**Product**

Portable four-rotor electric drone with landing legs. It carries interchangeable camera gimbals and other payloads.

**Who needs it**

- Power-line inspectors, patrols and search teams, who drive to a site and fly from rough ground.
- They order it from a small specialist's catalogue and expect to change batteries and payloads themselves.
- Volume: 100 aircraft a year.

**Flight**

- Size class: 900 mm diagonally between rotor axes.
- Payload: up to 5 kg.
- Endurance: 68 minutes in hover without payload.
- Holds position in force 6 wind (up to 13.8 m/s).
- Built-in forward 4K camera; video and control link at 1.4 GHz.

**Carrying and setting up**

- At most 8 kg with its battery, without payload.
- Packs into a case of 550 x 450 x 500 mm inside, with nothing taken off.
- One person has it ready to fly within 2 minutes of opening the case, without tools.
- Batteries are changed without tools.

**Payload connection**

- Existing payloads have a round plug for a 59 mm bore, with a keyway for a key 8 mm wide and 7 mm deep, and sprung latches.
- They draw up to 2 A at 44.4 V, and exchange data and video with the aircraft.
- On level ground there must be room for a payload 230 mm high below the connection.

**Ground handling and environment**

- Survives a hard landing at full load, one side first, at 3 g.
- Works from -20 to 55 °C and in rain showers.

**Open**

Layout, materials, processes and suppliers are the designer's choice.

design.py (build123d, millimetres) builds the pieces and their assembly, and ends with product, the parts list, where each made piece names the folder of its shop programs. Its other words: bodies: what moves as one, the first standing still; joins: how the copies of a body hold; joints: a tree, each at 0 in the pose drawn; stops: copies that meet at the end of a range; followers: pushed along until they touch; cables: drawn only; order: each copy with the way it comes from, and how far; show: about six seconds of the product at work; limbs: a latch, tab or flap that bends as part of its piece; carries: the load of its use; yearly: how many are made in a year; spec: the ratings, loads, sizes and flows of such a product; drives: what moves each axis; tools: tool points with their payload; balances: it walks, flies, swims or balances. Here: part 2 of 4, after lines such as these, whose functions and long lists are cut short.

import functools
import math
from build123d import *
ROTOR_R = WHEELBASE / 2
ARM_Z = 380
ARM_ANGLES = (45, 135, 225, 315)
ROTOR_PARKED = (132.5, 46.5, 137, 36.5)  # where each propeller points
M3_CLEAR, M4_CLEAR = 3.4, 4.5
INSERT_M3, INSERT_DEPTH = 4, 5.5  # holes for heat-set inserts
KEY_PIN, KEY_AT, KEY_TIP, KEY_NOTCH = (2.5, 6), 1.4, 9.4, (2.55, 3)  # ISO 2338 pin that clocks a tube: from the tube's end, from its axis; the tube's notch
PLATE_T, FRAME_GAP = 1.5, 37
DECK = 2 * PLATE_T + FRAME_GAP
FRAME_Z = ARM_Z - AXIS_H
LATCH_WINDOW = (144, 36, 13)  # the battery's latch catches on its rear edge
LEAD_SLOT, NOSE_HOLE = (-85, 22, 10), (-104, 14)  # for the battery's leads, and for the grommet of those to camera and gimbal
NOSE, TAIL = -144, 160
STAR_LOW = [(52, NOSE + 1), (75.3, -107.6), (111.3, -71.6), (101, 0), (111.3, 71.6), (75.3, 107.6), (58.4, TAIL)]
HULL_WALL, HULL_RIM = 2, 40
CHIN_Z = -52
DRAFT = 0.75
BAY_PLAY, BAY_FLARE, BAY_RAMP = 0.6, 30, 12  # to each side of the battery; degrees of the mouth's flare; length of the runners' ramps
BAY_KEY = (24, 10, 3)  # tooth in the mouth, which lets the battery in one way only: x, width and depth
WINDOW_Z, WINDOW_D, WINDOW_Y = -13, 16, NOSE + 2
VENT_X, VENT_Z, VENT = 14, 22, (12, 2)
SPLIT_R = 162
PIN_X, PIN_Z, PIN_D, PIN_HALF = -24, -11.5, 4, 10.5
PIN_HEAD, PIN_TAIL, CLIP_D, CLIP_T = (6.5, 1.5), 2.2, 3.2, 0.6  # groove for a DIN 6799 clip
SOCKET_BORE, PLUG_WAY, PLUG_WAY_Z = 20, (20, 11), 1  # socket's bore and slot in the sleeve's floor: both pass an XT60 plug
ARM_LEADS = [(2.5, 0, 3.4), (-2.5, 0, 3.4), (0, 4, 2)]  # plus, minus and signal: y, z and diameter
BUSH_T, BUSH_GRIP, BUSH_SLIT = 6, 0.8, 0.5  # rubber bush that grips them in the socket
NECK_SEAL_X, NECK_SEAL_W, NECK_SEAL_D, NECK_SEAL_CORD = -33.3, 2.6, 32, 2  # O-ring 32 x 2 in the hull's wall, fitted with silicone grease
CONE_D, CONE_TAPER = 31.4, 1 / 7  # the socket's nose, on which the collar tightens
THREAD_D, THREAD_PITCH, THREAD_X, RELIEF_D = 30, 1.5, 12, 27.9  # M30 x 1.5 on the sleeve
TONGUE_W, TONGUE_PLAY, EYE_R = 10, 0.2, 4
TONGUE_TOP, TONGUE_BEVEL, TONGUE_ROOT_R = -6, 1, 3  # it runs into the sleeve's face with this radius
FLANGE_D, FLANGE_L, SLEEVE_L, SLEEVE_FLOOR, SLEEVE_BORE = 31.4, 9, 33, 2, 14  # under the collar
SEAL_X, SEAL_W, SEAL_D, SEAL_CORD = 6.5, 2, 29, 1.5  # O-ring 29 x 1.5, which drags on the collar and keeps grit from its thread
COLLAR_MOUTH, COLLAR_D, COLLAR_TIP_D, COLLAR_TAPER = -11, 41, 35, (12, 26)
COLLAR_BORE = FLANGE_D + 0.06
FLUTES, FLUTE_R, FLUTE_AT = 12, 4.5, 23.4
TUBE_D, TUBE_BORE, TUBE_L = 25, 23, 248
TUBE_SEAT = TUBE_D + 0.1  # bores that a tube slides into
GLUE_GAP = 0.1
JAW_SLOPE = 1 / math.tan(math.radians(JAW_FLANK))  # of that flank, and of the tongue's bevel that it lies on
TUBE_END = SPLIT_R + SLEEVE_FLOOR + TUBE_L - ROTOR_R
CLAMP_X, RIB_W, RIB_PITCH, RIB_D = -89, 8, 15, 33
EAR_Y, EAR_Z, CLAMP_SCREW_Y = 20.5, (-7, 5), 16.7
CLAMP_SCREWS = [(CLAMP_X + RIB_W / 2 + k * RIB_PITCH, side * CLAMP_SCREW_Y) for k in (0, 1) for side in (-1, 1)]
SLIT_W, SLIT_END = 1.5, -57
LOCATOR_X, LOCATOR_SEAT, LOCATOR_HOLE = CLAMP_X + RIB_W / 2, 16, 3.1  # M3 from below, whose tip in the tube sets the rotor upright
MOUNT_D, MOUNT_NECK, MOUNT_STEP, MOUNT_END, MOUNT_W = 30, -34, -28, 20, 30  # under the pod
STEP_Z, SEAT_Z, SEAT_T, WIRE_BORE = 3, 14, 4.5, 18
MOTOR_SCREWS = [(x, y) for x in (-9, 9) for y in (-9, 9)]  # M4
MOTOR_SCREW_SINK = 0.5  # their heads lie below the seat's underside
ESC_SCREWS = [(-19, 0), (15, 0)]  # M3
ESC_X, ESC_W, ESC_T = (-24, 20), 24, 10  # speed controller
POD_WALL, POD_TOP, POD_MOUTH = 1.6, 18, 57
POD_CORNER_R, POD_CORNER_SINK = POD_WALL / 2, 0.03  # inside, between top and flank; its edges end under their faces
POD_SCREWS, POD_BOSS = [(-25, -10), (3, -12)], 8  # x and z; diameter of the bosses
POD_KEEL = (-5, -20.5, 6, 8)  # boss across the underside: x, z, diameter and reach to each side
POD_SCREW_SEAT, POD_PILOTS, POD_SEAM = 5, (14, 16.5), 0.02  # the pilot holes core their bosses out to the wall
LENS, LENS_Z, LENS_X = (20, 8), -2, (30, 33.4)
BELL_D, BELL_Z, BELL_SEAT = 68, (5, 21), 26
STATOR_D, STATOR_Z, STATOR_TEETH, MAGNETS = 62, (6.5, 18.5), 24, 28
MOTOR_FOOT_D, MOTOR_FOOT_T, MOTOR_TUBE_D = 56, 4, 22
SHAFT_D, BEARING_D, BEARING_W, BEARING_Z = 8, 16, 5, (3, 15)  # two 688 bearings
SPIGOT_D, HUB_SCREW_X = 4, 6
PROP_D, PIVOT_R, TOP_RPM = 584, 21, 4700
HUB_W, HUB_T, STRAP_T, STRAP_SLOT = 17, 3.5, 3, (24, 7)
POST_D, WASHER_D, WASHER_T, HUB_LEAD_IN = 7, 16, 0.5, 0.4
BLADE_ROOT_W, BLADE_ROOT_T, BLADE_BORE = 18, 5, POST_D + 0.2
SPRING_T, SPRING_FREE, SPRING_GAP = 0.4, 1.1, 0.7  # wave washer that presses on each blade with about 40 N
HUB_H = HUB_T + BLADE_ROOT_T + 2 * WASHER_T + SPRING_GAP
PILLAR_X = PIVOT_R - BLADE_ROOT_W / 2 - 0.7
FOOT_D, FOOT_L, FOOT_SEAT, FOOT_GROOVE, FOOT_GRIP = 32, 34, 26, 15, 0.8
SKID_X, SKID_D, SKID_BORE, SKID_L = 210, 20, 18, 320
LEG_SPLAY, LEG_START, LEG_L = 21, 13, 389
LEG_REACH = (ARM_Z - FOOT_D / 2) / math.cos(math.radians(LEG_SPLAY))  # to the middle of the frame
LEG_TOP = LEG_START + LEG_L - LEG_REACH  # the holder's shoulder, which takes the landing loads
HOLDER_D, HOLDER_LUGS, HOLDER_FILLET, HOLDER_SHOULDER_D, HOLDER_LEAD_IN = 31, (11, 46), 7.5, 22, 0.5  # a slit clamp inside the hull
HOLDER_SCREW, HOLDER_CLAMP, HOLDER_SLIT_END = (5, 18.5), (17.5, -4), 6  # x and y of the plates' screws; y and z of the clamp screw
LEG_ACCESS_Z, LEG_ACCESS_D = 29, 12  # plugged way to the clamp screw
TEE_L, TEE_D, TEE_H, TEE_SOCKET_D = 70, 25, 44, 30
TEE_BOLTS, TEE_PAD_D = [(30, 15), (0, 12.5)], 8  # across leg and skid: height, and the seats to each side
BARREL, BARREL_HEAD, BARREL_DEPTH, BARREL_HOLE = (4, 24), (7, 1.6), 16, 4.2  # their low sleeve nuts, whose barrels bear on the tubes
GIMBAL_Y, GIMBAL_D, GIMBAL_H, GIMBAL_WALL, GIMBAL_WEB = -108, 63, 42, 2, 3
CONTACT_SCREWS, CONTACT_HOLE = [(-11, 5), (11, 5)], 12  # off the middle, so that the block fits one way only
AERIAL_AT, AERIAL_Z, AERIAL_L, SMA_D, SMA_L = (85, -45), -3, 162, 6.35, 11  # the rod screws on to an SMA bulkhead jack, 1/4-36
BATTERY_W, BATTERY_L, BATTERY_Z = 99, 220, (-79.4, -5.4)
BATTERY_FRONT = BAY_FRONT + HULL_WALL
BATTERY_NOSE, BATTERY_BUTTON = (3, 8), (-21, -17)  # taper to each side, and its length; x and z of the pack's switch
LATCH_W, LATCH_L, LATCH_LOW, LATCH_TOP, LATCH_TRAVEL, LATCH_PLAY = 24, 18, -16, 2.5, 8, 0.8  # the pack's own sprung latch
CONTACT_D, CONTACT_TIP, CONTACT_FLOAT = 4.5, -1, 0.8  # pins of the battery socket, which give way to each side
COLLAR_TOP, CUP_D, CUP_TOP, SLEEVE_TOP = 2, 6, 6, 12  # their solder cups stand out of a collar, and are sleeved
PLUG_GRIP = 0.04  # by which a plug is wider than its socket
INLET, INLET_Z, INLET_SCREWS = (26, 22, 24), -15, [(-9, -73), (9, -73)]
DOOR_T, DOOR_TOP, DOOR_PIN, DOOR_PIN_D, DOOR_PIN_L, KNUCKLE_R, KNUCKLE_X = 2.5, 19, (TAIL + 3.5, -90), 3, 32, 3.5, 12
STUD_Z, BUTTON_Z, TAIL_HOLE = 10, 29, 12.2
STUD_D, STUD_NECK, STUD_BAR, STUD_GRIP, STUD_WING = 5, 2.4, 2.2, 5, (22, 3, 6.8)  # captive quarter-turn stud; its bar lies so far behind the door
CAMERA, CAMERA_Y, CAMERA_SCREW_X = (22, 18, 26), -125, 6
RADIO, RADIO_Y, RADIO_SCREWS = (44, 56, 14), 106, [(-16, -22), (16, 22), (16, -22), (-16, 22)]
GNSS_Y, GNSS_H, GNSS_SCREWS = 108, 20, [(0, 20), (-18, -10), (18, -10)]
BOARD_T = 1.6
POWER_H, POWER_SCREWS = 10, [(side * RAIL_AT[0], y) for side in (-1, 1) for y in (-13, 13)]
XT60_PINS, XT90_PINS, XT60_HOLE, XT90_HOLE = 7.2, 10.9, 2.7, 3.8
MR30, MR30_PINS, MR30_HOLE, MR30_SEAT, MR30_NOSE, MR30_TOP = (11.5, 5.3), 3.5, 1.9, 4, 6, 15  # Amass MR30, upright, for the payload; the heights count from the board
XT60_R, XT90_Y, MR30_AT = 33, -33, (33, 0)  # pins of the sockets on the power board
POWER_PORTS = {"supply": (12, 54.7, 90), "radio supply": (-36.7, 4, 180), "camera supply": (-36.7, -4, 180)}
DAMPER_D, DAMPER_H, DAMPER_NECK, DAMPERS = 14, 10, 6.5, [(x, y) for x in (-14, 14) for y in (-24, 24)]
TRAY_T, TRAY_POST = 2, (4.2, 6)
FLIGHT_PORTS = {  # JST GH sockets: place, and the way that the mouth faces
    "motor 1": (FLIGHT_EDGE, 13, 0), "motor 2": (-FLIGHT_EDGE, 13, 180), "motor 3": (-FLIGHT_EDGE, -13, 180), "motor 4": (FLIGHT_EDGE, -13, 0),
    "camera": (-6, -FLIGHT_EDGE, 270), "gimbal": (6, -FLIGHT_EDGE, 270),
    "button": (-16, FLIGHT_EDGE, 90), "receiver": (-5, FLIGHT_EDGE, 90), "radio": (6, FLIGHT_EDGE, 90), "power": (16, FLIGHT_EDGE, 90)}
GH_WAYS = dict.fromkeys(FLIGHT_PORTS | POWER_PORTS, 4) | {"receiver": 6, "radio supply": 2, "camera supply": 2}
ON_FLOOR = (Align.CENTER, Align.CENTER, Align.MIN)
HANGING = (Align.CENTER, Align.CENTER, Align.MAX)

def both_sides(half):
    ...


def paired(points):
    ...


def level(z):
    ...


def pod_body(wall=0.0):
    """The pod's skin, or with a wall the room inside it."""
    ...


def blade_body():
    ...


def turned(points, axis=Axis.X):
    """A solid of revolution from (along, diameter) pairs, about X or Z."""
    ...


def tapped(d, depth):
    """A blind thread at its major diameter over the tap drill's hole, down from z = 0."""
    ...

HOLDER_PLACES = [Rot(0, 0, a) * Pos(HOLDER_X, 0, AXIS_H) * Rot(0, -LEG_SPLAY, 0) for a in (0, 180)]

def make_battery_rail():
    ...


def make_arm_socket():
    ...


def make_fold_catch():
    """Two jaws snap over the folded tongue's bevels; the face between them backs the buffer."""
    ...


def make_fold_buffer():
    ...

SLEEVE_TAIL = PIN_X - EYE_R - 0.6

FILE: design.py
SLEEVE_OUTSIDE = [(SLEEVE_L, RELIEF_D), (SLEEVE_L - 1, THREAD_D), (THREAD_X, THREAD_D), (THREAD_X, RELIEF_D), (FLANGE_L, RELIEF_D), (FLANGE_L, FLANGE_D - 0.8), (FLANGE_L - 0.8, FLANGE_D),
                  (SEAL_X + SEAL_W / 2, FLANGE_D), (SEAL_X + SEAL_W / 2, SEAL_D), (SEAL_X - SEAL_W / 2, SEAL_D), (SEAL_X - SEAL_W / 2, FLANGE_D), (SLEEVE_TAIL, FLANGE_D)]
SLEEVE_INSIDE = [(SLEEVE_TAIL, SLEEVE_BORE), (SLEEVE_FLOOR - 0.8, SLEEVE_BORE), (SLEEVE_FLOOR, SLEEVE_BORE + 1.6), (SLEEVE_FLOOR, TUBE_D + 2 * GLUE_GAP), (SLEEVE_L - 0.4, TUBE_D + 2 * GLUE_GAP), (SLEEVE_L, TUBE_D + 1)]


def eye_shape():
    """The tongue from the side: a round end, and flanks that open toward the sleeve."""
    flare = math.radians(15)
    x, y = -EYE_R * math.sin(flare), EYE_R * math.cos(flare)
    with BuildLine() as eye:
        Line((x + 12, y + 12 * math.tan(flare)), (x, y))
        ThreePointArc((x, y), (-EYE_R, 0), (x, -y))
        Line((x, -y), (x + 12, -y - 12 * math.tan(flare)))
    return Plane.XZ * Pos(PIN_X, PIN_Z) * Wire(eye.edges())


def tongue_section():
    """The tongue from its end, before the sleeve's round cuts its back."""
    half = TONGUE_W / 2
    with BuildSketch(Plane.YZ) as section:
        Polygon(*both_sides([(half, TONGUE_TOP - 13), (half, TONGUE_TOP - TONGUE_BEVEL * JAW_SLOPE), (half - TONGUE_BEVEL, TONGUE_TOP)]), align=None)
    return section.sketch


def plug_way():
    with BuildSketch(Plane.YZ) as way:
        with Locations((0, PLUG_WAY_Z)):
            SlotOverall(*PLUG_WAY)
    return way.sketch


def make_arm_sleeve():
    eye, tongue, way = Face(eye_shape().close()), tongue_section(), plug_way()
    with BuildPart() as tip:
        extrude(eye, amount=TONGUE_W / 2, both=True)
        add(turned(SLEEVE_OUTSIDE + SLEEVE_INSIDE), mode=Mode.INTERSECT)
        extrude(tongue, amount=SLEEVE_TAIL, mode=Mode.INTERSECT)
    with BuildPart() as sleeve:
        with BuildSketch(Plane.YZ):
            Circle(FLANGE_D)
        extrude(amount=SLEEVE_L)
        extrude(tongue, amount=SLEEVE_TAIL)  # only the tongue stands behind the face
        fillet(sleeve.edges().filter_by(GeomType.LINE).filter_by_position(Axis.X, 0, 0), TONGUE_ROOT_R)
        add(turned(SLEEVE_OUTSIDE + SLEEVE_INSIDE), mode=Mode.INTERSECT)
        extrude(way, amount=SLEEVE_FLOOR, both=True, mode=Mode.SUBTRACT)
        with Locations((PIN_X + 10.5, 0, PIN_Z)):
            Box(20, 2 * TONGUE_W, 20, align=(Align.MAX, Align.CENTER, Align.CENTER), mode=Mode.SUBTRACT)
        add(tip.part)
        with Locations(Location((PIN_X, 0, PIN_Z), (90, 0, 0))):
            Hole(PIN_D / 2)
        with Locations(Location((SLEEVE_FLOOR + KEY_AT, 0, 0), (-90, 0, 0))):
            Cylinder(KEY_PIN[0] / 2, FLANGE_D, align=ON_FLOOR, mode=Mode.SUBTRACT)
    return sleeve.part


COLLAR_OUTSIDE = [(COLLAR_MOUTH, COLLAR_D - 4), (COLLAR_MOUTH + 2, COLLAR_D), (COLLAR_TAPER[0], COLLAR_D), (COLLAR_TAPER[1], COLLAR_TIP_D), (SLEEVE_L - 1.2, COLLAR_TIP_D), (SLEEVE_L, COLLAR_TIP_D - 2.4)]
COLLAR_CONE = [((CONE_D - COLLAR_BORE) / CONE_TAPER, COLLAR_BORE), (COLLAR_MOUTH + 0.5, CONE_D - (COLLAR_MOUTH + 0.5) * CONE_TAPER), (COLLAR_MOUTH, CONE_D - COLLAR_MOUTH * CONE_TAPER + 1)]
COLLAR_INSIDE = [(SLEEVE_L, THREAD_D + 0.6), (SLEEVE_L - 0.3, THREAD_D), (THREAD_X + 0.75, THREAD_D), (THREAD_X, COLLAR_BORE), *COLLAR_CONE]


def make_lock_collar():
    with BuildPart() as collar:
        add(turned(COLLAR_OUTSIDE + COLLAR_INSIDE))
        with BuildSketch(Plane.YZ.offset(COLLAR_MOUTH)):
            with PolarLocations(FLUTE_AT, FLUTES):
                Circle(FLUTE_R)
        extrude(amount=SLEEVE_L - COLLAR_MOUTH, mode=Mode.SUBTRACT)
    return collar.part


PIN_SHANK, PIN_GROOVE = PIN_D - 0.04, (-2 * PIN_HALF - 0.15, -2 * PIN_HALF - 0.95)
PIN_END = -2 * PIN_HALF - PIN_TAIL
PIN_OUTSIDE = [(PIN_END, PIN_SHANK - 0.8), (PIN_END + 0.4, PIN_SHANK), (PIN_GROOVE[1], PIN_SHANK), (PIN_GROOVE[1], CLIP_D), (PIN_GROOVE[0], CLIP_D), (PIN_GROOVE[0], PIN_SHANK), (0, PIN_SHANK), (0, PIN_HEAD[0]), (PIN_HEAD[1], PIN_HEAD[0])]


def make_hinge_pin():
    return turned([(PIN_END, 0), *PIN_OUTSIDE, (PIN_HEAD[1], 0)], Axis.Z)


def make_lead_bush():
    """Slit, so that it goes on over the leads; the slits close as it is pushed into the socket."""
    with BuildPart() as bush:
        with BuildSketch():
            Circle((SOCKET_BORE + BUSH_GRIP) / 2)
            for y, z, d in ARM_LEADS:
                with Locations(Location((-z, y), math.degrees(math.atan2(y, -z)))):
                    Circle(d / 2, mode=Mode.SUBTRACT)
                    Rectangle(SOCKET_BORE, BUSH_SLIT, align=(Align.MIN, Align.CENTER), mode=Mode.SUBTRACT)
        extrude(amount=BUSH_T)
    return bush.part


def clamp_section():
    """The clamp's ribs with their ears, seen along the tube."""
    with BuildSketch() as section:
        Circle(RIB_D / 2)
        with Locations((0, sum(EAR_Z) / 2)):
            RectangleRounded(2 * EAR_Y, EAR_Z[1] - EAR_Z[0], 1.5)
        fillet([v for v in section.vertices() if abs(math.hypot(v.X, v.Y) - RIB_D / 2) < 1e-4], 4.2)
    return section.sketch


def seat_shape():
    """The motor's seat, seen from above."""
    with BuildSketch() as seat:
        with Locations((MOUNT_NECK, 0)):
            Rectangle(MOUNT_END - MOUNT_NECK, MOUNT_W, align=(Align.MIN, Align.CENTER))
        fillet(seat.vertices().group_by(Axis.X)[-1], 7)
    return seat.sketch


def make_motor_mount():
    ribs, seat = clamp_section(), seat_shape()
    with BuildPart() as mount:
        extrude(Pos(0, 0, SEAT_Z) * seat, amount=-SEAT_T)
        with Locations((MOUNT_NECK, 0, STEP_Z)):
            Box(MOUNT_STEP - MOUNT_NECK, MOUNT_W, SEAT_Z - STEP_Z, align=(Align.MIN, Align.CENTER, Align.MIN))
        with BuildSketch(Plane.YZ.offset(CLAMP_X)):
            Circle(MOUNT_D / 2)
        extrude(amount=MOUNT_NECK - CLAMP_X)
        for k in (0, 1):
            extrude(Plane.YZ.offset(CLAMP_X + k * RIB_PITCH) * ribs, amount=RIB_W)
        add(turned([(CLAMP_X, 0), (CLAMP_X, TUBE_D + 1), (CLAMP_X + 0.45, TUBE_SEAT), (TUBE_END, TUBE_SEAT), (TUBE_END, WIRE_BORE), (MOUNT_STEP, WIRE_BORE), (MOUNT_STEP, 0)]), mode=Mode.SUBTRACT)
        with Locations((SLIT_END, 0, 0)):  # parts the clamp into two jaws
            Box(40, 50, SLIT_W, align=(Align.MAX, Align.CENTER, Align.CENTER), mode=Mode.SUBTRACT)
        with Locations(*CLAMP_SCREWS):
            with Locations((0, 0, EAR_Z[1])):
                Cylinder(3, 12, align=ON_FLOOR, mode=Mode.SUBTRACT)
            Cylinder(M3_CLEAR / 2, 12, align=ON_FLOOR, mode=Mode.SUBTRACT)
            Cylinder(1.5, 14, align=HANGING, mode=Mode.SUBTRACT)
        with Locations(*(Location((x, y, SEAT_Z - SEAT_T), (180, 0, 0)) for x, y in MOTOR_SCREWS)):
            CounterSinkHole(M4_CLEAR / 2, M4_CLEAR + MOTOR_SCREW_SINK, counter_sink_angle=90)
        with Locations(*((x, y, SEAT_Z) for x, y in ESC_SCREWS)):
            Hole(1.5, SEAT_T)
        with Locations(Location((LOCATOR_X, 0, -LOCATOR_SEAT), (180, 0, 0))):
            Cylinder(3, 2, align=ON_FLOOR, mode=Mode.SUBTRACT)
            Hole(1.5, LOCATOR_SEAT / 2)
    return mount.part


def lens_shape(x, more=0.0):
    with BuildSketch(Plane.YZ.offset(x)) as oval:
        with Locations((0, LENS_Z)):
            SlotOverall(LENS[0] + 2 * more, LENS[1] + 2 * more, rotation=90)
    return oval.sketch


def pod_rib(x, z, width, height, start):
    """A rib of the left cover, from its free edge out to the wall."""
    with BuildPart() as rib:
        with BuildSketch(Plane.XZ.offset(-start)):
            with Locations((x, z)):
                Rectangle(width, height)
        extrude(amount=-26, taper=-DRAFT)
    return rib.part


def pod_corner():
    """The round between the left cover's top and its flank, from behind the motor to the lamp."""
    room = pod_body(POD_WALL)
    top = room.faces().sort_by_distance((0, MOUNT_W / 2, POD_TOP))[0]
    rim, up = Wire(edge for edge in top.edges() if edge.center().Y > LENS[1]), top.normal_at()
    flanks, sections = room.faces() - [top], []
    for at in sorted((rim @ (k / 30) for k in range(31)), key=lambda p: p.X)[1:-1]:
        out = flanks.sort_by_distance(at)[0].normal_at(at)
        centre, middle = at - (up + out) * (POD_CORNER_R - POD_CORNER_SINK) / (1 + up.dot(out)), (up + out).normalized()
        arc = Edge.make_three_point_arc(*(centre + way * POD_CORNER_R for way in (up, middle, out)))
        back = at + middle * POD_WALL / 4
        sections.append(Face(Wire([arc, Edge.make_line(arc @ 1, back), Edge.make_line(back, arc @ 0)])))
    with BuildPart() as corner:
        loft(sections)
    return corner.part


def pod_openings():
    """What the mould's core cuts from a cover: the ways for tube, motor, lens and air."""
    with BuildPart() as groove:  # for the lens's flange
        with BuildSketch(Plane.XZ):
            with Locations((LENS_X[0] + 0.6, LENS_Z)):
                Rectangle(1.6, 2 * LENS[0])
        extrude(amount=LENS[1], both=True, taper=1)
        extrude(lens_shape(LENS_X[0] - 1, 1.8), amount=3, mode=Mode.INTERSECT)
    with BuildPart() as openings:
        add(groove.part)
        with Locations(Location((MOUNT_NECK, 0, 0), (0, 90, 0))):
            Cylinder(MOUNT_D / 2, 40, align=HANGING)
        with Locations((MOUNT_NECK - 0.3, 0, SEAT_Z - SEAT_T - 0.15)):
            Box(MOUNT_END - MOUNT_NECK + 0.6, MOUNT_W + 0.4, SEAT_T + 0.3, align=(Align.MIN, Align.CENTER, Align.MIN))
        with Locations((0, 0, SEAT_Z - 0.2)):
            Cylinder(POD_MOUTH / 2, 7, align=ON_FLOOR)
        extrude(lens_shape(LENS_X[0] - 4, 0.15), amount=9)
        with BuildSketch(level(-12)):  # air slots under the controller
            with Locations(*((x, 0) for x in (-18, -12, 12, 18))):
                Ellipse(1.5, 6)
        extrude(amount=-18)
    return openings.part


@functools.cache
def pod_half():
    """A cover on the +y side, without its screw holes."""
    ribs = [pod_rib(MOUNT_NECK + 1, -17, 1.2, 14, 0),  # bears on the end of the mount's neck
            *(pod_rib(x, SEAT_Z - 3.6, 1.4, SEAT_T + 1.2, ESC_W / 2 + 0.4) for x in (-16, 3)),  # ledges under the edge of the seat
            pod_rib(LENS_X[0] + 1.2, LENS_Z, 5, LENS[0] + 6.4, 0)]  # frame of the lens
    openings, corner = pod_openings(), pod_corner()
    with BuildPart() as inside:
        with BuildSketch(Plane.XZ):
            with Locations(*POD_SCREWS):
                Circle(POD_BOSS / 2)
        extrude(amount=-26, taper=-2 * DRAFT)
        add(ribs)
        add(pod_body(POD_WALL / 2), mode=Mode.INTERSECT)
    with BuildPart() as half:
        add(pod_body())
        with Locations(Location((POD_KEEL[0], 0, POD_KEEL[1]), (-90, 0, 0))):
            Cone(POD_KEEL[2] / 2, POD_KEEL[2] / 2 - 0.5, POD_KEEL[3], align=ON_FLOOR)
        add(pod_body(POD_WALL), mode=Mode.SUBTRACT)
        add([inside.part, corner])
        add(openings, mode=Mode.SUBTRACT)
        with Locations((0, POD_SEAM)):
            Box(200, 80, 100, align=(Align.CENTER, Align.MAX, Align.CENTER), mode=Mode.SUBTRACT)
    return half.part


def pod_screw_seats():
    with BuildPart() as seats:
        with BuildSketch(Plane.XZ.offset(-POD_SCREW_SEAT)):
            with Locations(*POD_SCREWS):
                Circle(2.9)
        extrude(amount=-24, taper=-2 * DRAFT)
    return seats.part


def pod_pins(first, last, lengths):
    with BuildPart() as pins:
        for (x, z), length in zip(POD_SCREWS, lengths):
            with Locations(Location((x, 0, z), (-90, 0, 0))):
                Cone(first / 2, last / 2, length, align=ON_FLOOR)
    return pins.part


def pod_screw_holes():
    return pod_pins(3.35, 3.2, [POD_SCREW_SEAT] * 2)


def pod_pilot_holes():
    return pod_pins(2.4, 2, POD_PILOTS)


def make_pod_cover_left():
    holes = [pod_screw_seats(), pod_screw_holes()]
    with BuildPart() as cover:
        add(pod_half())
        add(holes, mode=Mode.SUBTRACT)
    return cover.part


def make_pod_cover_right():
    holes = pod_pilot_holes()
    with BuildPart() as cover:
        add(pod_half())
        add(holes, mode=Mode.SUBTRACT)
        mirror(about=Plane.XZ, mode=Mode.REPLACE)
    return cover.part


def make_lens():
    with BuildPart() as lens:
        extrude(lens_shape(LENS_X[0]), amount=LENS_X[1] - LENS_X[0])
        fillet(lens.faces().sort_by(Axis.X)[-1].edges(), 1)
        extrude(lens_shape(LENS_X[0], 1.2), amount=1.2)
    return lens.part


# ---------------------------------------------------------------- propeller

def hub_shape():
    with BuildSketch() as shape:
        SlotCenterToCenter(2 * PIVOT_R, HUB_W)
    return shape.sketch


def make_propeller_hub():
    shape = hub_shape()
    with BuildPart() as hub:
        extrude(shape, amount=HUB_T)
        Box(2 * PILLAR_X, HUB_W, HUB_H, align=ON_FLOOR)
        with Locations(*paired([(PIVOT_R, 0)])):
            add(turned([(0, 0), (0, POST_D), (HUB_H - HUB_LEAD_IN, POST_D), (HUB_H, POST_D - 2 * HUB_LEAD_IN), (HUB_H, 0)], Axis.Z))
            Hole(2)
        with Locations(*paired([(HUB_SCREW_X, 0)])):
            Hole(M3_CLEAR / 2)
        with Locations(Rot(180, 0, 0)):
            CounterSinkHole(SPIGOT_D / 2, SPIGOT_D / 2 + HUB_LEAD_IN, counter_sink_angle=90)
    return hub.part


def make_propeller_strap():
    shape = hub_shape()
    with BuildPart() as strap:
        extrude(shape, amount=STRAP_T)
        chamfer(strap.faces().sort_by(Axis.Z)[-1].edges(), 0.8)
        with BuildSketch():
            SlotOverall(*STRAP_SLOT)
        extrude(amount=STRAP_T, mode=Mode.SUBTRACT)
        with Locations(*paired([(PIVOT_R, 0)])):
            Hole(2.1)
    return strap.part


def make_blade_ccw():
    with BuildPart() as blade:
        add(blade_body())
        Cylinder(BLADE_BORE / 2, BLADE_ROOT_T, mode=Mode.SUBTRACT)
    return blade.part


def make_blade_cw():
    with BuildPart() as blade:
        add(mirror(make_blade_ccw(), Plane.XZ, mode=Mode.PRIVATE))
    return blade.part


# ---------------------------------------------------------------- landing gear

def holder_section():
    with BuildSketch() as section:
        Circle(HOLDER_D / 2)
        RectangleRounded(*HOLDER_LUGS, 2)
        Rectangle(HOLDER_D / 2, HOLDER_LUGS[1] / 2, align=(Align.MIN, Align.MIN))  # the clamp's ear
        fillet([v for v in section.vertices() if abs(math.hypot(v.X, v.Y) - HOLDER_D / 2) < 1e-4 and abs(v.Y) > 1], HOLDER_FILLET)
        fillet(section.vertices().sort_by(Axis((0, 0, 0), (1, 1, 0)))[-1], 2)
    return section.sketch


def holder_mouth(more):
    """Where the bore comes out of the lower face."""
    slant = math.radians(LEG_SPLAY)
    with BuildSketch() as mouth:
        with Locations((FRAME_GAP / 2 * math.tan(slant), 0)):
            Ellipse(TUBE_SEAT / 2 / math.cos(slant) + more, TUBE_SEAT / 2 + more)
    return mouth.sketch


def make_leg_holder():
    """Along the leg, from the middle of the frame; its end faces lie on the plates."""
    section, upright = holder_section(), Rot(0, LEG_SPLAY, 0)
    lead_in = [upright * Pos(0, 0, HOLDER_LEAD_IN - more - FRAME_GAP / 2) * holder_mouth(more) for more in (HOLDER_LEAD_IN + 0.5, -HOLDER_LEAD_IN)]
    with BuildPart() as holder:
        extrude(section, amount=FRAME_GAP, both=True)
        with Locations(upright):
            Box(100, 100, FRAME_GAP, mode=Mode.INTERSECT)
        Hole(HOLDER_SHOULDER_D / 2)
        with Locations((0, 0, LEG_TOP)):
            Cylinder(TUBE_SEAT / 2, 2 * FRAME_GAP, align=HANGING, mode=Mode.SUBTRACT)
        loft(lead_in, mode=Mode.SUBTRACT)
        with Locations(*(upright * Rot(0, flip, 0) * Pos(-HOLDER_SCREW[0], way * HOLDER_SCREW[1], FRAME_GAP / 2) for flip in (0, 180) for way in (1, -1))):
            add(tapped(4, 7), mode=Mode.SUBTRACT)
        with Locations((HOLDER_LUGS[0] / 2, HOLDER_SLIT_END, 0)):  # frees the jaw from the lug
            Box(SLIT_W, HOLDER_LUGS[1], 2 * FRAME_GAP, align=(Align.MIN, Align.MIN, Align.CENTER), mode=Mode.SUBTRACT)
        with Locations(Location((HOLDER_LUGS[0] / 2, *HOLDER_CLAMP), (0, 90, 0))):
            Cylinder(2, HOLDER_D / 2, align=HANGING, mode=Mode.SUBTRACT)
            Cylinder(M4_CLEAR / 2, HOLDER_D / 2, align=ON_FLOOR, mode=Mode.SUBTRACT)
        with Locations(Location((0, 0, LEG_TOP - KEY_AT), (0, 90, 0))):
            Cylinder(KEY_PIN[0] / 2, HOLDER_D, align=ON_FLOOR, mode=Mode.SUBTRACT)
    return holder.part


def make_skid_tee():
    with BuildPart() as tee:
        with Locations(Rot(90, 0, 0)):
            Cylinder(TEE_D / 2, TEE_L)
        chamfer(tee.edges().filter_by(GeomType.CIRCLE), 0.8)
        add(turned([(0, 0), (0, TEE_D - 3), (LEG_START, TEE_SOCKET_D - 1), (LEG_START + 6, TEE_SOCKET_D), (TEE_H - 1, TEE_SOCKET_D), (TEE_H, TEE_SOCKET_D - 2), (TEE_H, 0)], Axis.Z))
        with BuildSketch(Plane.YZ):  # gussets
            Polygon((-TEE_L / 2 + 8, 10), (TEE_L / 2 - 8, 10), (12, 24), (-12, 24), align=None)
        extrude(amount=2, both=True)
        for z, seat in TEE_BOLTS:
            with Locations(Location((0, 0, z), (0, 90, 0))):
                Cylinder(TEE_PAD_D / 2, 2 * seat)
                Cylinder(BARREL_HOLE / 2, 40, mode=Mode.SUBTRACT)
                with Locations((0, 0, seat + 2), (0, 0, -seat - 2)):
                    Cylinder(TEE_PAD_D / 2, 4, mode=Mode.SUBTRACT)
        with Locations(Rot(90, 0, 0)):
            Cylinder(SKID_D / 2 + GLUE_GAP, TEE_L, mode=Mode.SUBTRACT)
        add(turned([(LEG_START, 0), (LEG_START, TUBE_D + 0.3), (TEE_H - 0.5, TUBE_D + 0.3), (TEE_H, TUBE_D + 1.3), (TEE_H, 0)], Axis.Z), mode=Mode.SUBTRACT)
        with Locations((0, 0, LEG_START)):  # port for the skid's glue, and a drain on the socket's low side
            Cylinder(3, 8, mode=Mode.SUBTRACT)
            with Locations(Rot(0, 90, 0)):
                Cylinder(1.25, TEE_SOCKET_D, align=HANGING, mode=Mode.SUBTRACT)
    return tee.part


def foot_body():
    with BuildPart() as foot:
        Cylinder(FOOT_D / 2, FOOT_L, align=ON_FLOOR)
        fillet(foot.edges().sort_by(Axis.Z)[-1], 11)
        fillet(foot.edges().sort_by(Axis.Z)[0], 3.5)
        with Locations((0, 0, FOOT_GROOVE)):
            Torus(FOOT_D / 2 + 0.2, 1.2, mode=Mode.SUBTRACT)
    return foot.part


FOOT_BORE = [(0, 0), (0, SKID_D + 1.6), (1, SKID_D - FOOT_GRIP), (FOOT_SEAT, SKID_D - FOOT_GRIP), (FOOT_SEAT, 0)]


def make_foot():
    with BuildPart() as foot:
        add(foot_body())
        add(turned(FOOT_BORE, Axis.Z), mode=Mode.SUBTRACT)
    return foot.part


# ---------------------------------------------------------------- bought parts

def screw(head, d, length):
    """ISO 4762 cap, ISO 7380 button, ISO 10642 countersunk or pan tapping screw."""
    across, high, key = {("cap", 3): (5.5, 3, 2.5), ("cap", 4): (7, 4, 3), ("button", 3): (5.7, 1.65, 2), ("button", 4): (7.6, 2.2, 2.5), ("sunk", 3): (6.72, 0, 2), ("sunk", 4): (8.96, 0, 2.5), ("pan", 2.9): (5.5, 2.4, 2)}[head, d]
    crown = {"cap": [(0, d), (0, across), (high - 0.3, across), (high, across - 0.6)], "sunk": [(-(across - d) / 2, d), (0, across)]}.get(
        head, [(0, d), (0, across), (0.2 * high, across), (0.65 * high, 0.8 * across), (high, 0.5 * across)])
    with BuildPart() as fastener:
        add(turned([(-length, 0), (-length, d - 0.7), (0.35 - length, d), *crown, (high, 0)], Axis.Z))
        with BuildSketch(level(high)):
            RegularPolygon(key / 2, 6, major_radius=False)
        extrude(amount=-0.4 * d, mode=Mode.SUBTRACT)
    return fastener.part


def ring(outside, bore, high, z=0.0):
    return turned([(z, bore), (z, outside), (z + high, outside), (z + high, bore)], Axis.Z)


def hexagon(flats, bore, high):
    """A nut or standoff."""
    with BuildPart() as part:
        with BuildSketch():
            RegularPolygon(flats / 2, 6, major_radius=False)
        extrude(amount=high)
        Hole(bore / 2)
    return part.part


def make_clip():
    with BuildPart() as clip:
        add(ring(7, CLIP_D, CLIP_T))
        Box(4, CLIP_D - 0.5, 2, align=(Align.MIN, Align.CENTER, Align.CENTER), mode=Mode.SUBTRACT)
    return clip.part


def o_ring(bore, cord):
    with BuildPart() as seal:
        Torus((bore + cord) / 2, cord / 2)
    return seal.part


def dowel(d, length):
    """ISO 2338."""
    return turned([(0, 0), (0, 0.8 * d), (0.1 * d, d), (length - 0.1 * d, d), (length, 0.8 * d), (length, 0)], Axis.Z)


def make_blade_spring():
    """As the strap holds it, pressed down from its free height."""
    bow = SPRING_GAP - SPRING_T
    radius = (WASHER_D / 2) ** 2 / (2 * bow) + bow / 2
    with BuildPart() as spring:
        with BuildSketch(Plane.XZ):
            with Locations((0, bow - radius)):
                Circle(radius + SPRING_T)
                Circle(radius, mode=Mode.SUBTRACT)
        extrude(amount=WASHER_D, both=True)
        add(ring(WASHER_D, POST_D + 0.4, SPRING_FREE + 1), mode=Mode.INTERSECT)
    return spring.part


def make_grommet():
    hole = NOSE_HOLE[1]
    return turned([(-2, 10), (-2, 17), (-1.2, 18), (0, 18), (0, hole), (PLATE_T, hole), (PLATE_T, 18), (PLATE_T + 1.2, 18), (PLATE_T + 2, 17), (PLATE_T + 2, 10)], Axis.Z)


def make_blanking_plug():
    d = LEG_ACCESS_D
    return turned([(1.2, 0), (1.2, d + 2), (0, d + 4), (0, d), (-HULL_WALL, d), (-HULL_WALL, d + 2), (-HULL_WALL - 1.5, d - 1), (-HULL_WALL - 1.5, d - 3), (0, d - 3), (0, 0)], Axis.Z)


def make_damper_ball():
    lip, low, high = DAMPER_NECK + 3, -PLATE_T, DAMPER_H + TRAY_T
    with BuildPart() as ball:
        with Locations((0, 0, DAMPER_H / 2)):
            Sphere(DAMPER_D / 2)
            Box(DAMPER_D + 1, DAMPER_D + 1, DAMPER_H, mode=Mode.INTERSECT)
        add(turned([(low - 2, 0), (low - 2, DAMPER_NECK), (low, lip), (low, DAMPER_NECK), (high, DAMPER_NECK), (high, lip), (high + 2, DAMPER_NECK), (high + 2, 0)], Axis.Z))
        add(turned([(1.2, 0), (1.2, DAMPER_D - 5), (DAMPER_H / 2, DAMPER_D - 2), (DAMPER_H - 1.2, DAMPER_D - 5), (DAMPER_H - 1.2, 0)], Axis.Z), mode=Mode.SUBTRACT)
        Hole(DAMPER_NECK / 2 - 1.2)
    return ball.part


def make_arm_tube():
    with BuildPart() as tube:
        add(ring(TUBE_D, TUBE_BORE, TUBE_L))
        Box(KEY_NOTCH[0], TUBE_D, KEY_NOTCH[1], align=(Align.CENTER, Align.MIN, Align.MIN), mode=Mode.SUBTRACT)
        with Locations(Location((0, 0, TUBE_L + LOCATOR_X - TUBE_END), (0, 90, 0))):
            Cylinder(LOCATOR_HOLE / 2, TUBE_D, align=ON_FLOOR, mode=Mode.SUBTRACT)
    return tube.part


def make_leg_tube():
    with BuildPart() as tube:
        add(ring(TUBE_D, TUBE_BORE, LEG_L, LEG_START))
        with Locations(Location((0, 0, TEE_BOLTS[0][0]), (0, 90, 0))):
            Cylinder(BARREL_HOLE / 2, 2 * TUBE_D, mode=Mode.SUBTRACT)
        with Locations((0, 0, LEG_START + LEG_L)):
            Box(TUBE_D, *KEY_NOTCH, align=(Align.MIN, Align.CENTER, Align.MAX), mode=Mode.SUBTRACT)
    return tube.part


def make_skid_tube():
    with BuildPart() as tube:
        add(ring(SKID_D, SKID_BORE, SKID_L, -SKID_L / 2))
        with Locations(Rot(0, 90, 0)):
            Cylinder(BARREL_HOLE / 2, 2 * SKID_D, mode=Mode.SUBTRACT)
    return tube.part


def make_sleeve_nut():
    """From the face that bears; its barrel points to -z."""
    (d, length), (head_d, head) = BARREL, BARREL_HEAD
    with BuildPart() as nut:
        add(turned([(head, 0), (head, head_d - 1.6), (head - 0.8, head_d), (0, head_d), (0, d), (0.3 - length, d), (-length, d - 0.6), (-length, 3), (BARREL_DEPTH - length, 3), (BARREL_DEPTH - length, 0)], Axis.Z))
        with BuildSketch(level(head)):
            RegularPolygon(1.25, 6, major_radius=False)
        extrude(amount=-2, mode=Mode.SUBTRACT)
    return nut.part


def make_motor_base():
    with BuildPart() as base:
        add(turned([(0, BEARING_D), (0, MOTOR_FOOT_D), (2.5, MOTOR_FOOT_D), (MOTOR_FOOT_T, 34), (MOTOR_FOOT_T, MOTOR_TUBE_D), (BEARING_Z[1] + BEARING_W, MOTOR_TUBE_D), (BEARING_Z[1] + BEARING_W, BEARING_D),
                    (BEARING_Z[1], BEARING_D), (BEARING_Z[1], BEARING_D - 2), (BEARING_Z[0] + BEARING_W, BEARING_D - 2), (BEARING_Z[0] + BEARING_W, BEARING_D)], Axis.Z))
        with PolarLocations(21.5, 3, 30):  # cooling air
            Hole(5)
        with Locations(*MOTOR_SCREWS):
            Cylinder(2, MOTOR_FOOT_T, align=ON_FLOOR, mode=Mode.SUBTRACT)
    return base.part


def make_motor_stator():
    low, high = STATOR_Z
    with BuildPart() as stator:
        with BuildSketch(level(low)):
            Circle(STATOR_D / 2)
            Circle(STATOR_D / 2 - 1.2, mode=Mode.SUBTRACT)
            with PolarLocations(STATOR_D / 2, STATOR_TEETH, 180 / STATOR_TEETH):
                Rectangle(4, 1.6, mode=Mode.SUBTRACT)
            Circle(21)
            Circle(MOTOR_TUBE_D / 2, mode=Mode.SUBTRACT)
            with PolarLocations(16, 6):
                Circle(3, mode=Mode.SUBTRACT)
        extrude(amount=high - low)
        with Locations((0, 0, (low + high) / 2)):
            with PolarLocations(25.4, STATOR_TEETH):  # a coil on each tooth
                Box(9.4, 4.8, high - low + 3)
    return stator.part

def make_motor_bell():
    low, rim = BELL_Z
    with BuildPart() as bell:
        add(turned([(1, 0), (1, SHAFT_D + 2.5), (BEARING_Z[0], SHAFT_D + 2.5), (BEARING_Z[0], SHAFT_D), (BEARING_Z[1] + BEARING_W, SHAFT_D), (BEARING_Z[1] + BEARING_W, SHAFT_D + 2.5), (rim, SHAFT_D + 2.5), (rim, 22), (rim + 3, 26),
                    (rim - 0.4, STATOR_D), (rim - 1.5, BELL_D - 2.4), (low, BELL_D - 2.4), (low, BELL_D), (rim - 1, BELL_D), (rim + 0.4, BELL_D - 1.4), (rim + 1.6, BELL_D - 6), (BELL_SEAT - 0.6, 28), (BELL_SEAT, 24),
                    (BELL_SEAT, SPIGOT_D - 0.04), (BELL_SEAT + 3 - HUB_LEAD_IN, SPIGOT_D - 0.04), (BELL_SEAT + 3, SPIGOT_D - 2 * HUB_LEAD_IN), (BELL_SEAT + 3, 0)], Axis.Z))
        with Locations((0, 0, sum(STATOR_Z) / 2)):
            with PolarLocations(STATOR_D / 2 + 1.2, MAGNETS):  # magnets
                Box(1.7, 5.4, STATOR_Z[1] - STATOR_Z[0])
        with Locations(*((x, y, BELL_SEAT) for x, y in paired([(HUB_SCREW_X, 0)]))):
            Cylinder(1.5, BELL_SEAT - rim, align=HANGING, mode=Mode.SUBTRACT)
    return bell.part


def make_speed_controller():
    with BuildPart() as esc:
        with Locations((sum(ESC_X) / 2, 0)):
            Box(ESC_X[1] - ESC_X[0], ESC_W, ESC_T, align=HANGING)
        fillet(esc.edges().filter_by(Axis.Z), 2)
        with Locations(*ESC_SCREWS):
            Hole(M3_CLEAR / 2)
    return esc.part


def make_lamp():
    with BuildPart() as lamp:
        extrude(lens_shape(LENS_X[0], -0.5), amount=-2.5)
    return lamp.part


def keyed(width, high, plane):
    """The section of an XT plug: two corners are cut off, so that it fits one way."""
    with BuildSketch(plane) as section:
        Rectangle(width, high)
        chamfer(section.vertices().group_by(Axis.X)[0], high / 3.5)
    return section.sketch


def xt_half(width, high, start, end, nose=0.0, pocket=0.0, pins=None):
    """Half of an XT pair along x, lying on z = 0. A nose or pocket runs from the end; pins are their pitch and their hole in the board."""
    way, grip = math.copysign(1, end - start), PLUG_GRIP * bool(nose)
    across = Plane(origin=(end, 0, high / 2), x_dir=(0, 1, 0), z_dir=(1, 0, 0))
    with BuildPart() as half:
        extrude(keyed(width, high, across), amount=start - end)
        extrude(keyed(width - 2 + grip, high - 2 + grip, across), amount=way * (nose - pocket), mode=Mode.ADD if nose else Mode.SUBTRACT)
        if pins:
            with GridLocations(0, pins[0], 1, 2):
                Cylinder(pins[1] / 2 - 0.1, BOARD_T + 1, align=HANGING)
    return half.part


XT60, XT90 = (15.6, 8.2), (20.9, 10.5)
XT60_END, XT90_END = 24, 34
GH_END, GH_Z = 5.5, 2.2


def mr30_half(plug=False):
    """The socket, whose live contacts lie sunk in its nose, or the plug that goes over that nose."""
    nose = [size - 1.2 + PLUG_GRIP * (not plug) for size in MR30]
    with BuildPart() as half:
        extrude(keyed(*MR30, level(MR30_SEAT)), amount=MR30_TOP - MR30_SEAT if plug else -MR30_SEAT)
        extrude(keyed(*nose, level(MR30_SEAT)), amount=MR30_NOSE, mode=Mode.SUBTRACT if plug else Mode.ADD)
        if not plug:
            with GridLocations(MR30_PINS, 0, 3, 1):
                Cylinder(MR30_HOLE / 2 - 0.1, BOARD_T + 1, align=HANGING)
    return half.part


def jst(size, pocket, at, plug=False):
    """A JST socket or its plug; the rib is the key."""
    with BuildPart() as part:
        if not plug:
            with Locations(at[0]):
                Box(*size, align=ON_FLOOR)
        with Locations(at[1]):
            Box(pocket[0], pocket[1] + PLUG_GRIP * plug, pocket[2], align=ON_FLOOR, mode=Mode.ADD if plug else Mode.SUBTRACT)
        with Locations(at[2]):
            Box(1.6, 1.6, 1.6, mode=Mode.ADD if plug else Mode.SUBTRACT)
    return part.part


GH = {ways: ((4.1, 3.3 + 1.25 * ways, 4.3), (6, 0.6 + 1.25 * ways, 2.4), ((0.4, 0, 0), (GH_END - 3, 0, 1), (2, 0, 3.1))) for ways in (2, 4, 6)}


def make_battery():
    (low, high), (taper, nose) = BATTERY_Z, BATTERY_NOSE
    with BuildPart() as pack:
        for y, less in ((0, taper), (nose, 0), (BATTERY_L, 0)):
            with BuildSketch(Plane.XZ.offset(-y)):
                with Locations((0, (low + high) / 2)):
                    RectangleRounded(BATTERY_W - 2 * less, high - low - 2 * less, 5)
        loft(ruled=True)
        extrude(keyed(XT90[0] - 2, XT90[1] - 2, Plane.XZ.shift_origin((0, 0, INLET_Z))), amount=9)
        chamfer(pack.faces().sort_by(Axis.Y)[0].edges(), 1)
        with Locations(*(Location((x, 0, INLET_Z), (90, 0, 0)) for x in (-XT90_PINS / 2, XT90_PINS / 2))):
            Cylinder(CONTACT_D / 2, 10, align=ON_FLOOR, mode=Mode.SUBTRACT)
        with Locations((BAY_KEY[0], 0, high)):  # groove for the bay's key
            Box(BAY_KEY[1] + 4 * BAY_PLAY, 2 * BATTERY_L, 2 * (BAY_KEY[2] + 3 * BAY_PLAY), mode=Mode.SUBTRACT)
        with Locations((0, BATTERY_L, LATCH_LOW - LATCH_TRAVEL)):  # the latch's guide
            Box(LATCH_W + 0.4, LATCH_L + 0.2, 30, align=(Align.CENTER, Align.MAX, Align.MIN), mode=Mode.SUBTRACT)
        with Locations((0, BATTERY_L, (low + high) / 2)):  # finger grip, with a lip to pull on
            Box(50, 8, 14, mode=Mode.SUBTRACT)
            with Locations((0, -7, 2)):
                Box(50, 8, 18, mode=Mode.SUBTRACT)
        with Locations(Location((BATTERY_BUTTON[0], BATTERY_L, BATTERY_BUTTON[1]), (-90, 0, 0))):  # its switch, which cuts all power
            Cylinder(5.5, 5, align=ON_FLOOR)
    return pack.part


def make_battery_latch():
    """A spring in the pack holds it up. Its ramp of 30 degrees rides in under the tail wall; a thumb on its tab frees it."""
    catch = LATCH_WINDOW[0] + LATCH_WINDOW[2] / 2 - LATCH_PLAY - BATTERY_FRONT
    front, top = BATTERY_L - LATCH_L, BATTERY_Z[1] - 0.2
    with BuildPart() as latch:
        with BuildSketch(Plane.YZ):
            Polygon((front, LATCH_LOW), (BATTERY_L + 5, LATCH_LOW), (BATTERY_L + 5, LATCH_LOW + 3), (BATTERY_L, LATCH_LOW + 3), (BATTERY_L, top), (catch, top), (catch, LATCH_TOP),
                    (front + (LATCH_TOP - top) / math.tan(math.radians(30)), LATCH_TOP), (front, top), align=None)
        extrude(amount=LATCH_W / 2, both=True)
    return latch.part


def make_battery_contact(more=0.0, top=CUP_TOP):
    """A pin, and the solder cup that rises from its root."""
    root = LEAD_SLOT[0] - BATTERY_FRONT
    with BuildPart() as contact:
        with Locations((0, root, top)):
            Cylinder(CUP_D / 2 + more, top + CUP_D / 2 + more - INLET_Z, align=HANGING)
        with Locations(Location((0, root, INLET_Z), (-90, 0, 0))):
            Cylinder(CONTACT_D / 2 + more, CONTACT_TIP - root, align=ON_FLOOR)
    return contact.part


def make_battery_socket():
    rooms = [Pos(side * XT90_PINS / 2, 0) * room for side in (1, -1) for room in (make_battery_contact(), make_battery_contact(CONTACT_FLOAT, 0))]
    pocket = [size - 2 + 2 * CONTACT_FLOAT for size in XT90]
    with BuildPart() as socket:
        Box(*INLET, align=(Align.CENTER, Align.MAX, Align.MAX))
        with BuildSketch():  # a collar holds the contacts, and keeps them from the plate
            with Locations((0, LEAD_SLOT[0] - BATTERY_FRONT)):
                SlotOverall(LEAD_SLOT[1] - 0.6, LEAD_SLOT[2] - 0.6)
        extrude(amount=COLLAR_TOP)
        extrude(keyed(*pocket, Plane.XZ.shift_origin((0, 0, INLET_Z))), amount=10, mode=Mode.SUBTRACT)
        chamfer(socket.faces().sort_by(Axis.Y)[-1].inner_wires()[0].edges(), 1.2)
        with Locations(*((x, y - BATTERY_FRONT) for x, y in INLET_SCREWS)):
            Hole(1.5, 7)
        add(rooms, mode=Mode.SUBTRACT)
    return socket.part


def make_cup_sleeve():
    """As shrunk over a solder cup and its lead."""
    return turned([(COLLAR_TOP, CUP_D), (COLLAR_TOP, CUP_D + 2), (CUP_TOP + 1, CUP_D + 2), (CUP_TOP + 2, 7), (SLEEVE_TOP, 7), (SLEEVE_TOP, 5), (CUP_TOP + 1, 5), (CUP_TOP, CUP_D)], Axis.Z)


def make_camera():
    with BuildPart() as camera:
        Box(*CAMERA, align=HANGING)
        fillet(camera.edges().filter_by(Axis.Y), 2)
        with Locations(Location((0, 0, WINDOW_Z), (90, 0, 0))):
            Cylinder(7, CAMERA_Y - WINDOW_Y - 3, align=ON_FLOOR)
        with Locations(*paired([(CAMERA_SCREW_X, 0)])):
            Hole(1.5, 7)
    return camera.part


def make_radio():
    with BuildPart() as radio:
        Box(*RADIO, align=ON_FLOOR)
        fillet(radio.edges().filter_by(Axis.Z), 2)
        with Locations((0, 0, RADIO[2])):
            with GridLocations(4, 0, 10, 1):  # fins of its heat spreader
                Box(2.4, RADIO[1], 6, mode=Mode.SUBTRACT)
        with Locations(*RADIO_SCREWS):
            Cylinder(1.5, 7, align=ON_FLOOR, mode=Mode.SUBTRACT)
    return radio.part


def make_receiver():
    with BuildPart() as receiver:
        add(turned([(0, 0), (0, 49), (2, 49), (2, 33), (9, 32), (11, 28), (11, 0)], Axis.Z))
        with Locations(*GNSS_SCREWS):
            Hole(M3_CLEAR / 2)
    return receiver.part


def make_gimbal_contacts():
    with BuildPart() as block:
        Cylinder(17, 10, align=HANGING)
        with Locations((0, 0, -10)):
            with GridLocations(4, 5, 5, 2):  # spring pins
                Cylinder(0.9, 3, align=HANGING)
        with Locations(*CONTACT_SCREWS):
            Hole(1.5, 7)
    return block.part


def make_aerial():
    tip = PLATE_T - SMA_L - AERIAL_Z
    return turned([(tip, 0), (tip, SMA_D), (0, SMA_D), (0, 12.5), (-27, 12.5), (-29, 12), (3 - AERIAL_L, 10.5), (1 - AERIAL_L, 8.5), (-AERIAL_L, 4), (-AERIAL_L, 0)], Axis.Z)


def make_aerial_jack():
    with BuildPart() as jack:
        add(hexagon(8, 3, 2))
        with Locations((0, 0, -SMA_L)):
            Cylinder(SMA_D / 2, SMA_L + 9, align=ON_FLOOR)
    return jack.part


def make_door_stud():
    """As locked, with bar and wing level; the groove takes the clip that keeps it in the door."""
    tip, groove = -STUD_GRIP - 2, (-0.15, -0.95)
    with BuildPart() as stud:
        add(turned([(tip, 0), (tip, STUD_D - 1.6), (tip + 0.8, STUD_D), (-STUD_GRIP, STUD_D), (-STUD_GRIP, 0)], Axis.Z))
        Box(STUD_D + 1, STUD_BAR, -2 * tip, mode=Mode.INTERSECT)
        add(turned([(-STUD_GRIP, 0), (-STUD_GRIP, STUD_NECK), (-2.4, STUD_NECK), (-2, STUD_D), (groove[1], STUD_D), (groove[1], CLIP_D), (groove[0], CLIP_D), (groove[0], STUD_D),
                    (DOOR_T, STUD_D), (DOOR_T, 13), (DOOR_T + 1.5, 12), (DOOR_T + 1.5, 0)], Axis.Z))
        with BuildSketch(level(DOOR_T + 1)):
            SlotOverall(*STUD_WING[:2])
        extrude(amount=STUD_WING[2] - 1)
    return stud.part


def make_door_receptacle():
    """Its flange lies behind the tail wall, so the stud's pull presses it home. The sprung cam has a detent where the bar comes to rest."""
    wall, d = HULL_WALL + 0.5, TAIL_HOLE - 2 * GLUE_GAP
    with BuildPart() as receptacle:
        add(turned([(0, d - 2), (0, d), (-wall, d), (-wall, d + 4), (-wall - 0.8, d + 4), (-wall - 0.8, d), (-STUD_GRIP - 3, d), (-STUD_GRIP - 3, d - 2),
                    (-STUD_GRIP, d - 2), (-STUD_GRIP, 0), (1.5 - STUD_GRIP, 0), (1.5 - STUD_GRIP, d - 2)], Axis.Z))
        Box(STUD_NECK + 0.4, STUD_D + 3, 4 * STUD_GRIP, mode=Mode.SUBTRACT)
    return receptacle.part


BOARD_M = 3  # thread, major diameter
BOARD_L = POWER_H  # length
BOARD_AF = 5.5  # width across flats
BOARD_DEPTH = 5  # thread depth from each end; half of L where it runs right through


def make_board_standoff():
    with BuildPart() as standoff:
        Cylinder(0.59 * BOARD_AF, BOARD_L, align=ON_FLOOR)
        chamfer(standoff.edges().filter_by(GeomType.CIRCLE), 0.08 * BOARD_AF)  # turned ends, which cut the hexagon's corners
        with BuildSketch():
            RegularPolygon(BOARD_AF / 2, 6, major_radius=False, rotation=30)
        extrude(amount=BOARD_L, mode=Mode.INTERSECT)
        with Locations((0, 0, 0), (0, 0, BOARD_L - BOARD_DEPTH)):
            Cylinder(BOARD_M / 2, BOARD_DEPTH, align=ON_FLOOR, mode=Mode.SUBTRACT)  # threads, at their major diameter
    return standoff.part


POST_M = 3  # both threads, major diameter
POST_PITCH = 0.5  # thread pitch
POST_L = 8  # length of the hexagon, the height that it gives
POST_STUD = 6  # stud length
POST_AF = 5.5  # width across flats
POST_DEPTH = 6  # female thread depth


def make_post_standoff():
    with BuildPart() as standoff:
        Cylinder(0.59 * POST_AF, POST_L, align=ON_FLOOR)
        chamfer(standoff.edges().filter_by(GeomType.CIRCLE), 0.08 * POST_AF)  # turned ends, which cut the hexagon's corners
        with BuildSketch():
            RegularPolygon(POST_AF / 2, 6, major_radius=False, rotation=30)
        extrude(amount=POST_L, mode=Mode.INTERSECT)
        with Locations((0, 0, POST_L)):
            Cylinder(POST_M / 2, POST_DEPTH, align=HANGING, mode=Mode.SUBTRACT)  # female thread, at its major diameter
        Cylinder(POST_M / 2 - 0.65 * POST_PITCH, 1.5 * POST_PITCH, align=HANGING)  # undercut
        with Locations((0, 0, -1.5 * POST_PITCH)):
            Cylinder(POST_M / 2, POST_STUD - 1.5 * POST_PITCH, align=HANGING)  # stud
        chamfer(standoff.edges().group_by(Axis.Z)[0], 0.6 * POST_PITCH)
    return standoff.part


ARMING_BARREL = 12  # barrel thread, major diameter
ARMING_HEAD = 14  # head diameter
ARMING_HEAD_H = 1.5  # head height
ARMING_BUTTON = 9  # button diameter
ARMING_RAISE = 0.3  # how far the button stands above the head
ARMING_TRAVEL = 1.5  # button travel
ARMING_THREAD_L = 12  # threaded length behind the panel's front
ARMING_DEPTH = 18  # depth behind the panel's front, without the tabs
ARMING_TABS = [[-2.5, 0], [2.5, 0]]  # tabs' places, x and y
ARMING_TAB_L = 5  # tab length
ARMING_NUT = 14  # nut across flats
ARMING_PANEL = 2  # panel thickness for which the nut is drawn


def make_arming_body():
    with BuildPart() as body:
        with Locations((0, 0, ARMING_HEAD_H / 2)):
            Cylinder(ARMING_HEAD / 2, ARMING_HEAD_H)
        chamfer(body.edges().sort_by(Axis.Z)[-1], 0.8)
        with Locations((0, 0, -ARMING_THREAD_L / 2)):
            Cylinder(ARMING_BARREL / 2, ARMING_THREAD_L)
        with Locations((0, 0, -ARMING_DEPTH / 2)):
            Cylinder(ARMING_BARREL / 2 - 1, ARMING_DEPTH)  # plastic switch block
        with Locations(*[(x, y, -ARMING_DEPTH - ARMING_TAB_L / 2) for x, y in ARMING_TABS]):
            Box(0.5, 2.2, ARMING_TAB_L)
        with Locations(*[Location((x, y, -ARMING_DEPTH - ARMING_TAB_L + 2), (0, 90, 0)) for x, y in ARMING_TABS]):
            Cylinder(0.6, 1, mode=Mode.SUBTRACT)
        with Locations((0, 0, ARMING_HEAD_H - 2.6 - ARMING_TRAVEL)):
            Cylinder(ARMING_BUTTON / 2 + 0.1, 9, align=ON_FLOOR, mode=Mode.SUBTRACT)
    return body.part


def make_arming_button():
    with BuildPart() as button:
        with Locations((0, 0, ARMING_HEAD_H - 2.5)):
            Cylinder(ARMING_BUTTON / 2, 2.5 + ARMING_RAISE, align=ON_FLOOR)
        fillet(button.edges().sort_by(Axis.Z)[-1], 0.25)
    return button.part


def make_arming_nut():
    with BuildPart() as nut:
        with BuildSketch(Plane.XY.offset(-ARMING_PANEL)):
            RegularPolygon(ARMING_NUT / 2, 6, major_radius=False)
            Circle(ARMING_BARREL / 2 + 0.04, mode=Mode.SUBTRACT)
        extrude(amount=-3)
    return nut.part


# ---------------------------------------------------------------- assembly

FRAME = Pos(0, 0, FRAME_Z)
FLIP, ALONG_X, TO_TAIL, TO_NOSE = Rot(180, 0, 0), Rot(0, 90, 0), Rot(-90, 0, 0), Rot(90, 0, 0)
ARMS = [Rot(0, 0, a) * Pos(0, 0, ARM_Z) for a in ARM_ANGLES]
HINGES = [arm * Pos(SPLIT_R, 0, 0) for arm in ARMS]
PINS = [hinge * Pos(PIN_X, 0, PIN_Z) * Rot(0, 0, 180 * (a % 180 < 90)) * Pos(0, PIN_HALF, 0) * TO_TAIL for hinge, a in zip(HINGES, ARM_ANGLES)]  # heads toward the flanks
PODS = [arm * Pos(ROTOR_R, 0, 0) for arm in ARMS]
MOTORS = [pod * Pos(0, 0, SEAT_Z) for pod in PODS]
BELLS = [motor * Rot(0, 0, parked - a) for motor, parked, a in zip(MOTORS, ROTOR_PARKED, ARM_ANGLES)]
HUBS = [bell * Pos(0, 0, BELL_SEAT) for bell in BELLS]
PIVOTS = [hub * Rot(0, 0, a) * Pos(PIVOT_R, 0, 0) for hub in HUBS for a in (0, 180)]
BLADES = [pivot * Pos(0, 0, HUB_T + WASHER_T + BLADE_ROOT_T / 2) for pivot in PIVOTS]
HOLDERS = [FRAME * place for place in HOLDER_PLACES]
LEGS = [holder * Pos(0, 0, -LEG_REACH) for holder in HOLDERS]
FEET = [leg * way * Pos(0, 0, SKID_L / 2 - FOOT_SEAT) for leg in LEGS for way in (TO_TAIL, TO_NOSE)]
GIMBAL = FRAME * Pos(0, GIMBAL_Y, CHIN_Z)
POWER = FRAME * Pos(0, 0, PLATE_T + POWER_H + BOARD_T)
TRAY = FRAME * Pos(0, 0, DECK + DAMPER_H)
FLIGHT = TRAY * Pos(0, 0, TRAY_POST[1] + BOARD_T)
ARM_PORTS = [POWER * Rot(0, 0, a) * Pos(XT60_R, 0, 0) for a in ARM_ANGLES]
INLET_PORT = POWER * Pos(0, XT90_Y, 0) * Rot(0, 0, -90)
PAYLOAD_PORT = POWER * Pos(*MR30_AT) * Rot(0, 0, 90)
GH_PORTS = {name: board * Pos(x, y) * Rot(0, 0, a) for board, ports in ((FLIGHT, FLIGHT_PORTS), (POWER, POWER_PORTS)) for name, (x, y, a) in ports.items()}
GH_BY_WAYS = {ways: [name for name in GH_PORTS if GH_WAYS[name] == ways] for ways in GH}
NOSE_LEAN = (STAR_LOW[0][1] - NOSE) / (HULL_RIM + HULL_WALL)
BEHIND_VENTS = FRAME * Pos(0, STAR_LOW[0][1] + HULL_WALL - VENT_Z * NOSE_LEAN, VENT_Z) * Rot(math.degrees(math.atan(NOSE_LEAN)), 0, 0)
STUD = FRAME * Pos(0, TAIL, STUD_Z) * TO_TAIL
BUTTON = FRAME * Pos(0, TAIL, BUTTON_Z) * TO_TAIL
DOOR = FRAME * Pos(0, *DOOR_PIN)


def on_frame(points, z, way=Location()):
    return [FRAME * Pos(x, y, z) * way for x, y in points]


def shifted(points, y):
    return [(px, py + y) for px, py in points]


if __name__ == "__main__":
    socket, sleeve, collar, seal, pin, clip = make_arm_socket(), make_arm_sleeve(), make_lock_collar(), o_ring(SEAL_D, SEAL_CORD), make_hinge_pin(), make_clip()
    catch, buffer, neck_seal, key_pin = make_fold_catch(), make_fold_buffer(), o_ring(NECK_SEAL_D, NECK_SEAL_CORD), dowel(*KEY_PIN)
    mount, left, right, lens, lamp, controller = make_motor_mount(), make_pod_cover_left(), make_pod_cover_right(), make_lens(), make_lamp(), make_speed_controller()
    base, stator, bell, bearing = make_motor_base(), make_motor_stator(), make_motor_bell(), ring(BEARING_D, SHAFT_D, BEARING_W)
    hub, strap, ccw, cw, washer = make_propeller_hub(), make_propeller_strap(), make_blade_ccw(), make_blade_cw(), ring(WASHER_D, POST_D + 0.2, WASHER_T)
    rail, holder, tee, foot, leg_tube, aerial = make_battery_rail(), make_leg_holder(), make_skid_tee(), make_foot(), make_leg_tube(), make_aerial()
    arm_tube, skid_tube, jack, blanking_plug, cup_sleeve = make_arm_tube(), make_skid_tube(), make_aerial_jack(), make_blanking_plug(), make_cup_sleeve()
    m3x5, m3x6, m3x8, m3x14, m4x8, m4x10, m4x20 = (screw("button", d, length) for d, length in ((3, 5), (3, 6), (3, 8), (3, 14), (4, 8), (4, 10), (4, 20)))
    cap_m3x12, cap_m3x14, sunk_m4x8, tapping = screw("cap", 3, 12), screw("cap", 3, 14), screw("sunk", 4, 8), screw("pan", 2.9, 13)
    sunk_m3x10, seal_washer, lock_washer, spring, bush = screw("sunk", 3, 10), ring(7, 3.2, WASHER_T), ring(10, 6.5, WASHER_T), make_blade_spring(), make_lead_bush()
    lock_nut, sleeve_nut, aerial_nut, insert = hexagon(5.5, 3, 4), make_sleeve_nut(), hexagon(8, SMA_D, 2), ring(INSERT_M3, 3, 5, -5)
    spacer, hanger, post = ring(6, 3, FRAME_GAP), hexagon(5.5, 3, -CHIN_Z - HULL_WALL), make_post_standoff()
    board_standoff, mast, damper, tray_post = make_board_standoff(), hexagon(5.5, 3, GNSS_H), make_damper_ball(), ring(TRAY_POST[0], 3, TRAY_POST[1])
    arm_socket, arm_plug = xt_half(*XT60, -2, 8, nose=7.4, pins=(XT60_PINS, XT60_HOLE)), xt_half(*XT60, XT60_END, 8, pocket=7.4)
    gh_socket, gh_plug, contact = {ways: jst(*GH[ways]) for ways in GH}, {ways: jst(*GH[ways], plug=True) for ways in GH}, make_battery_contact()
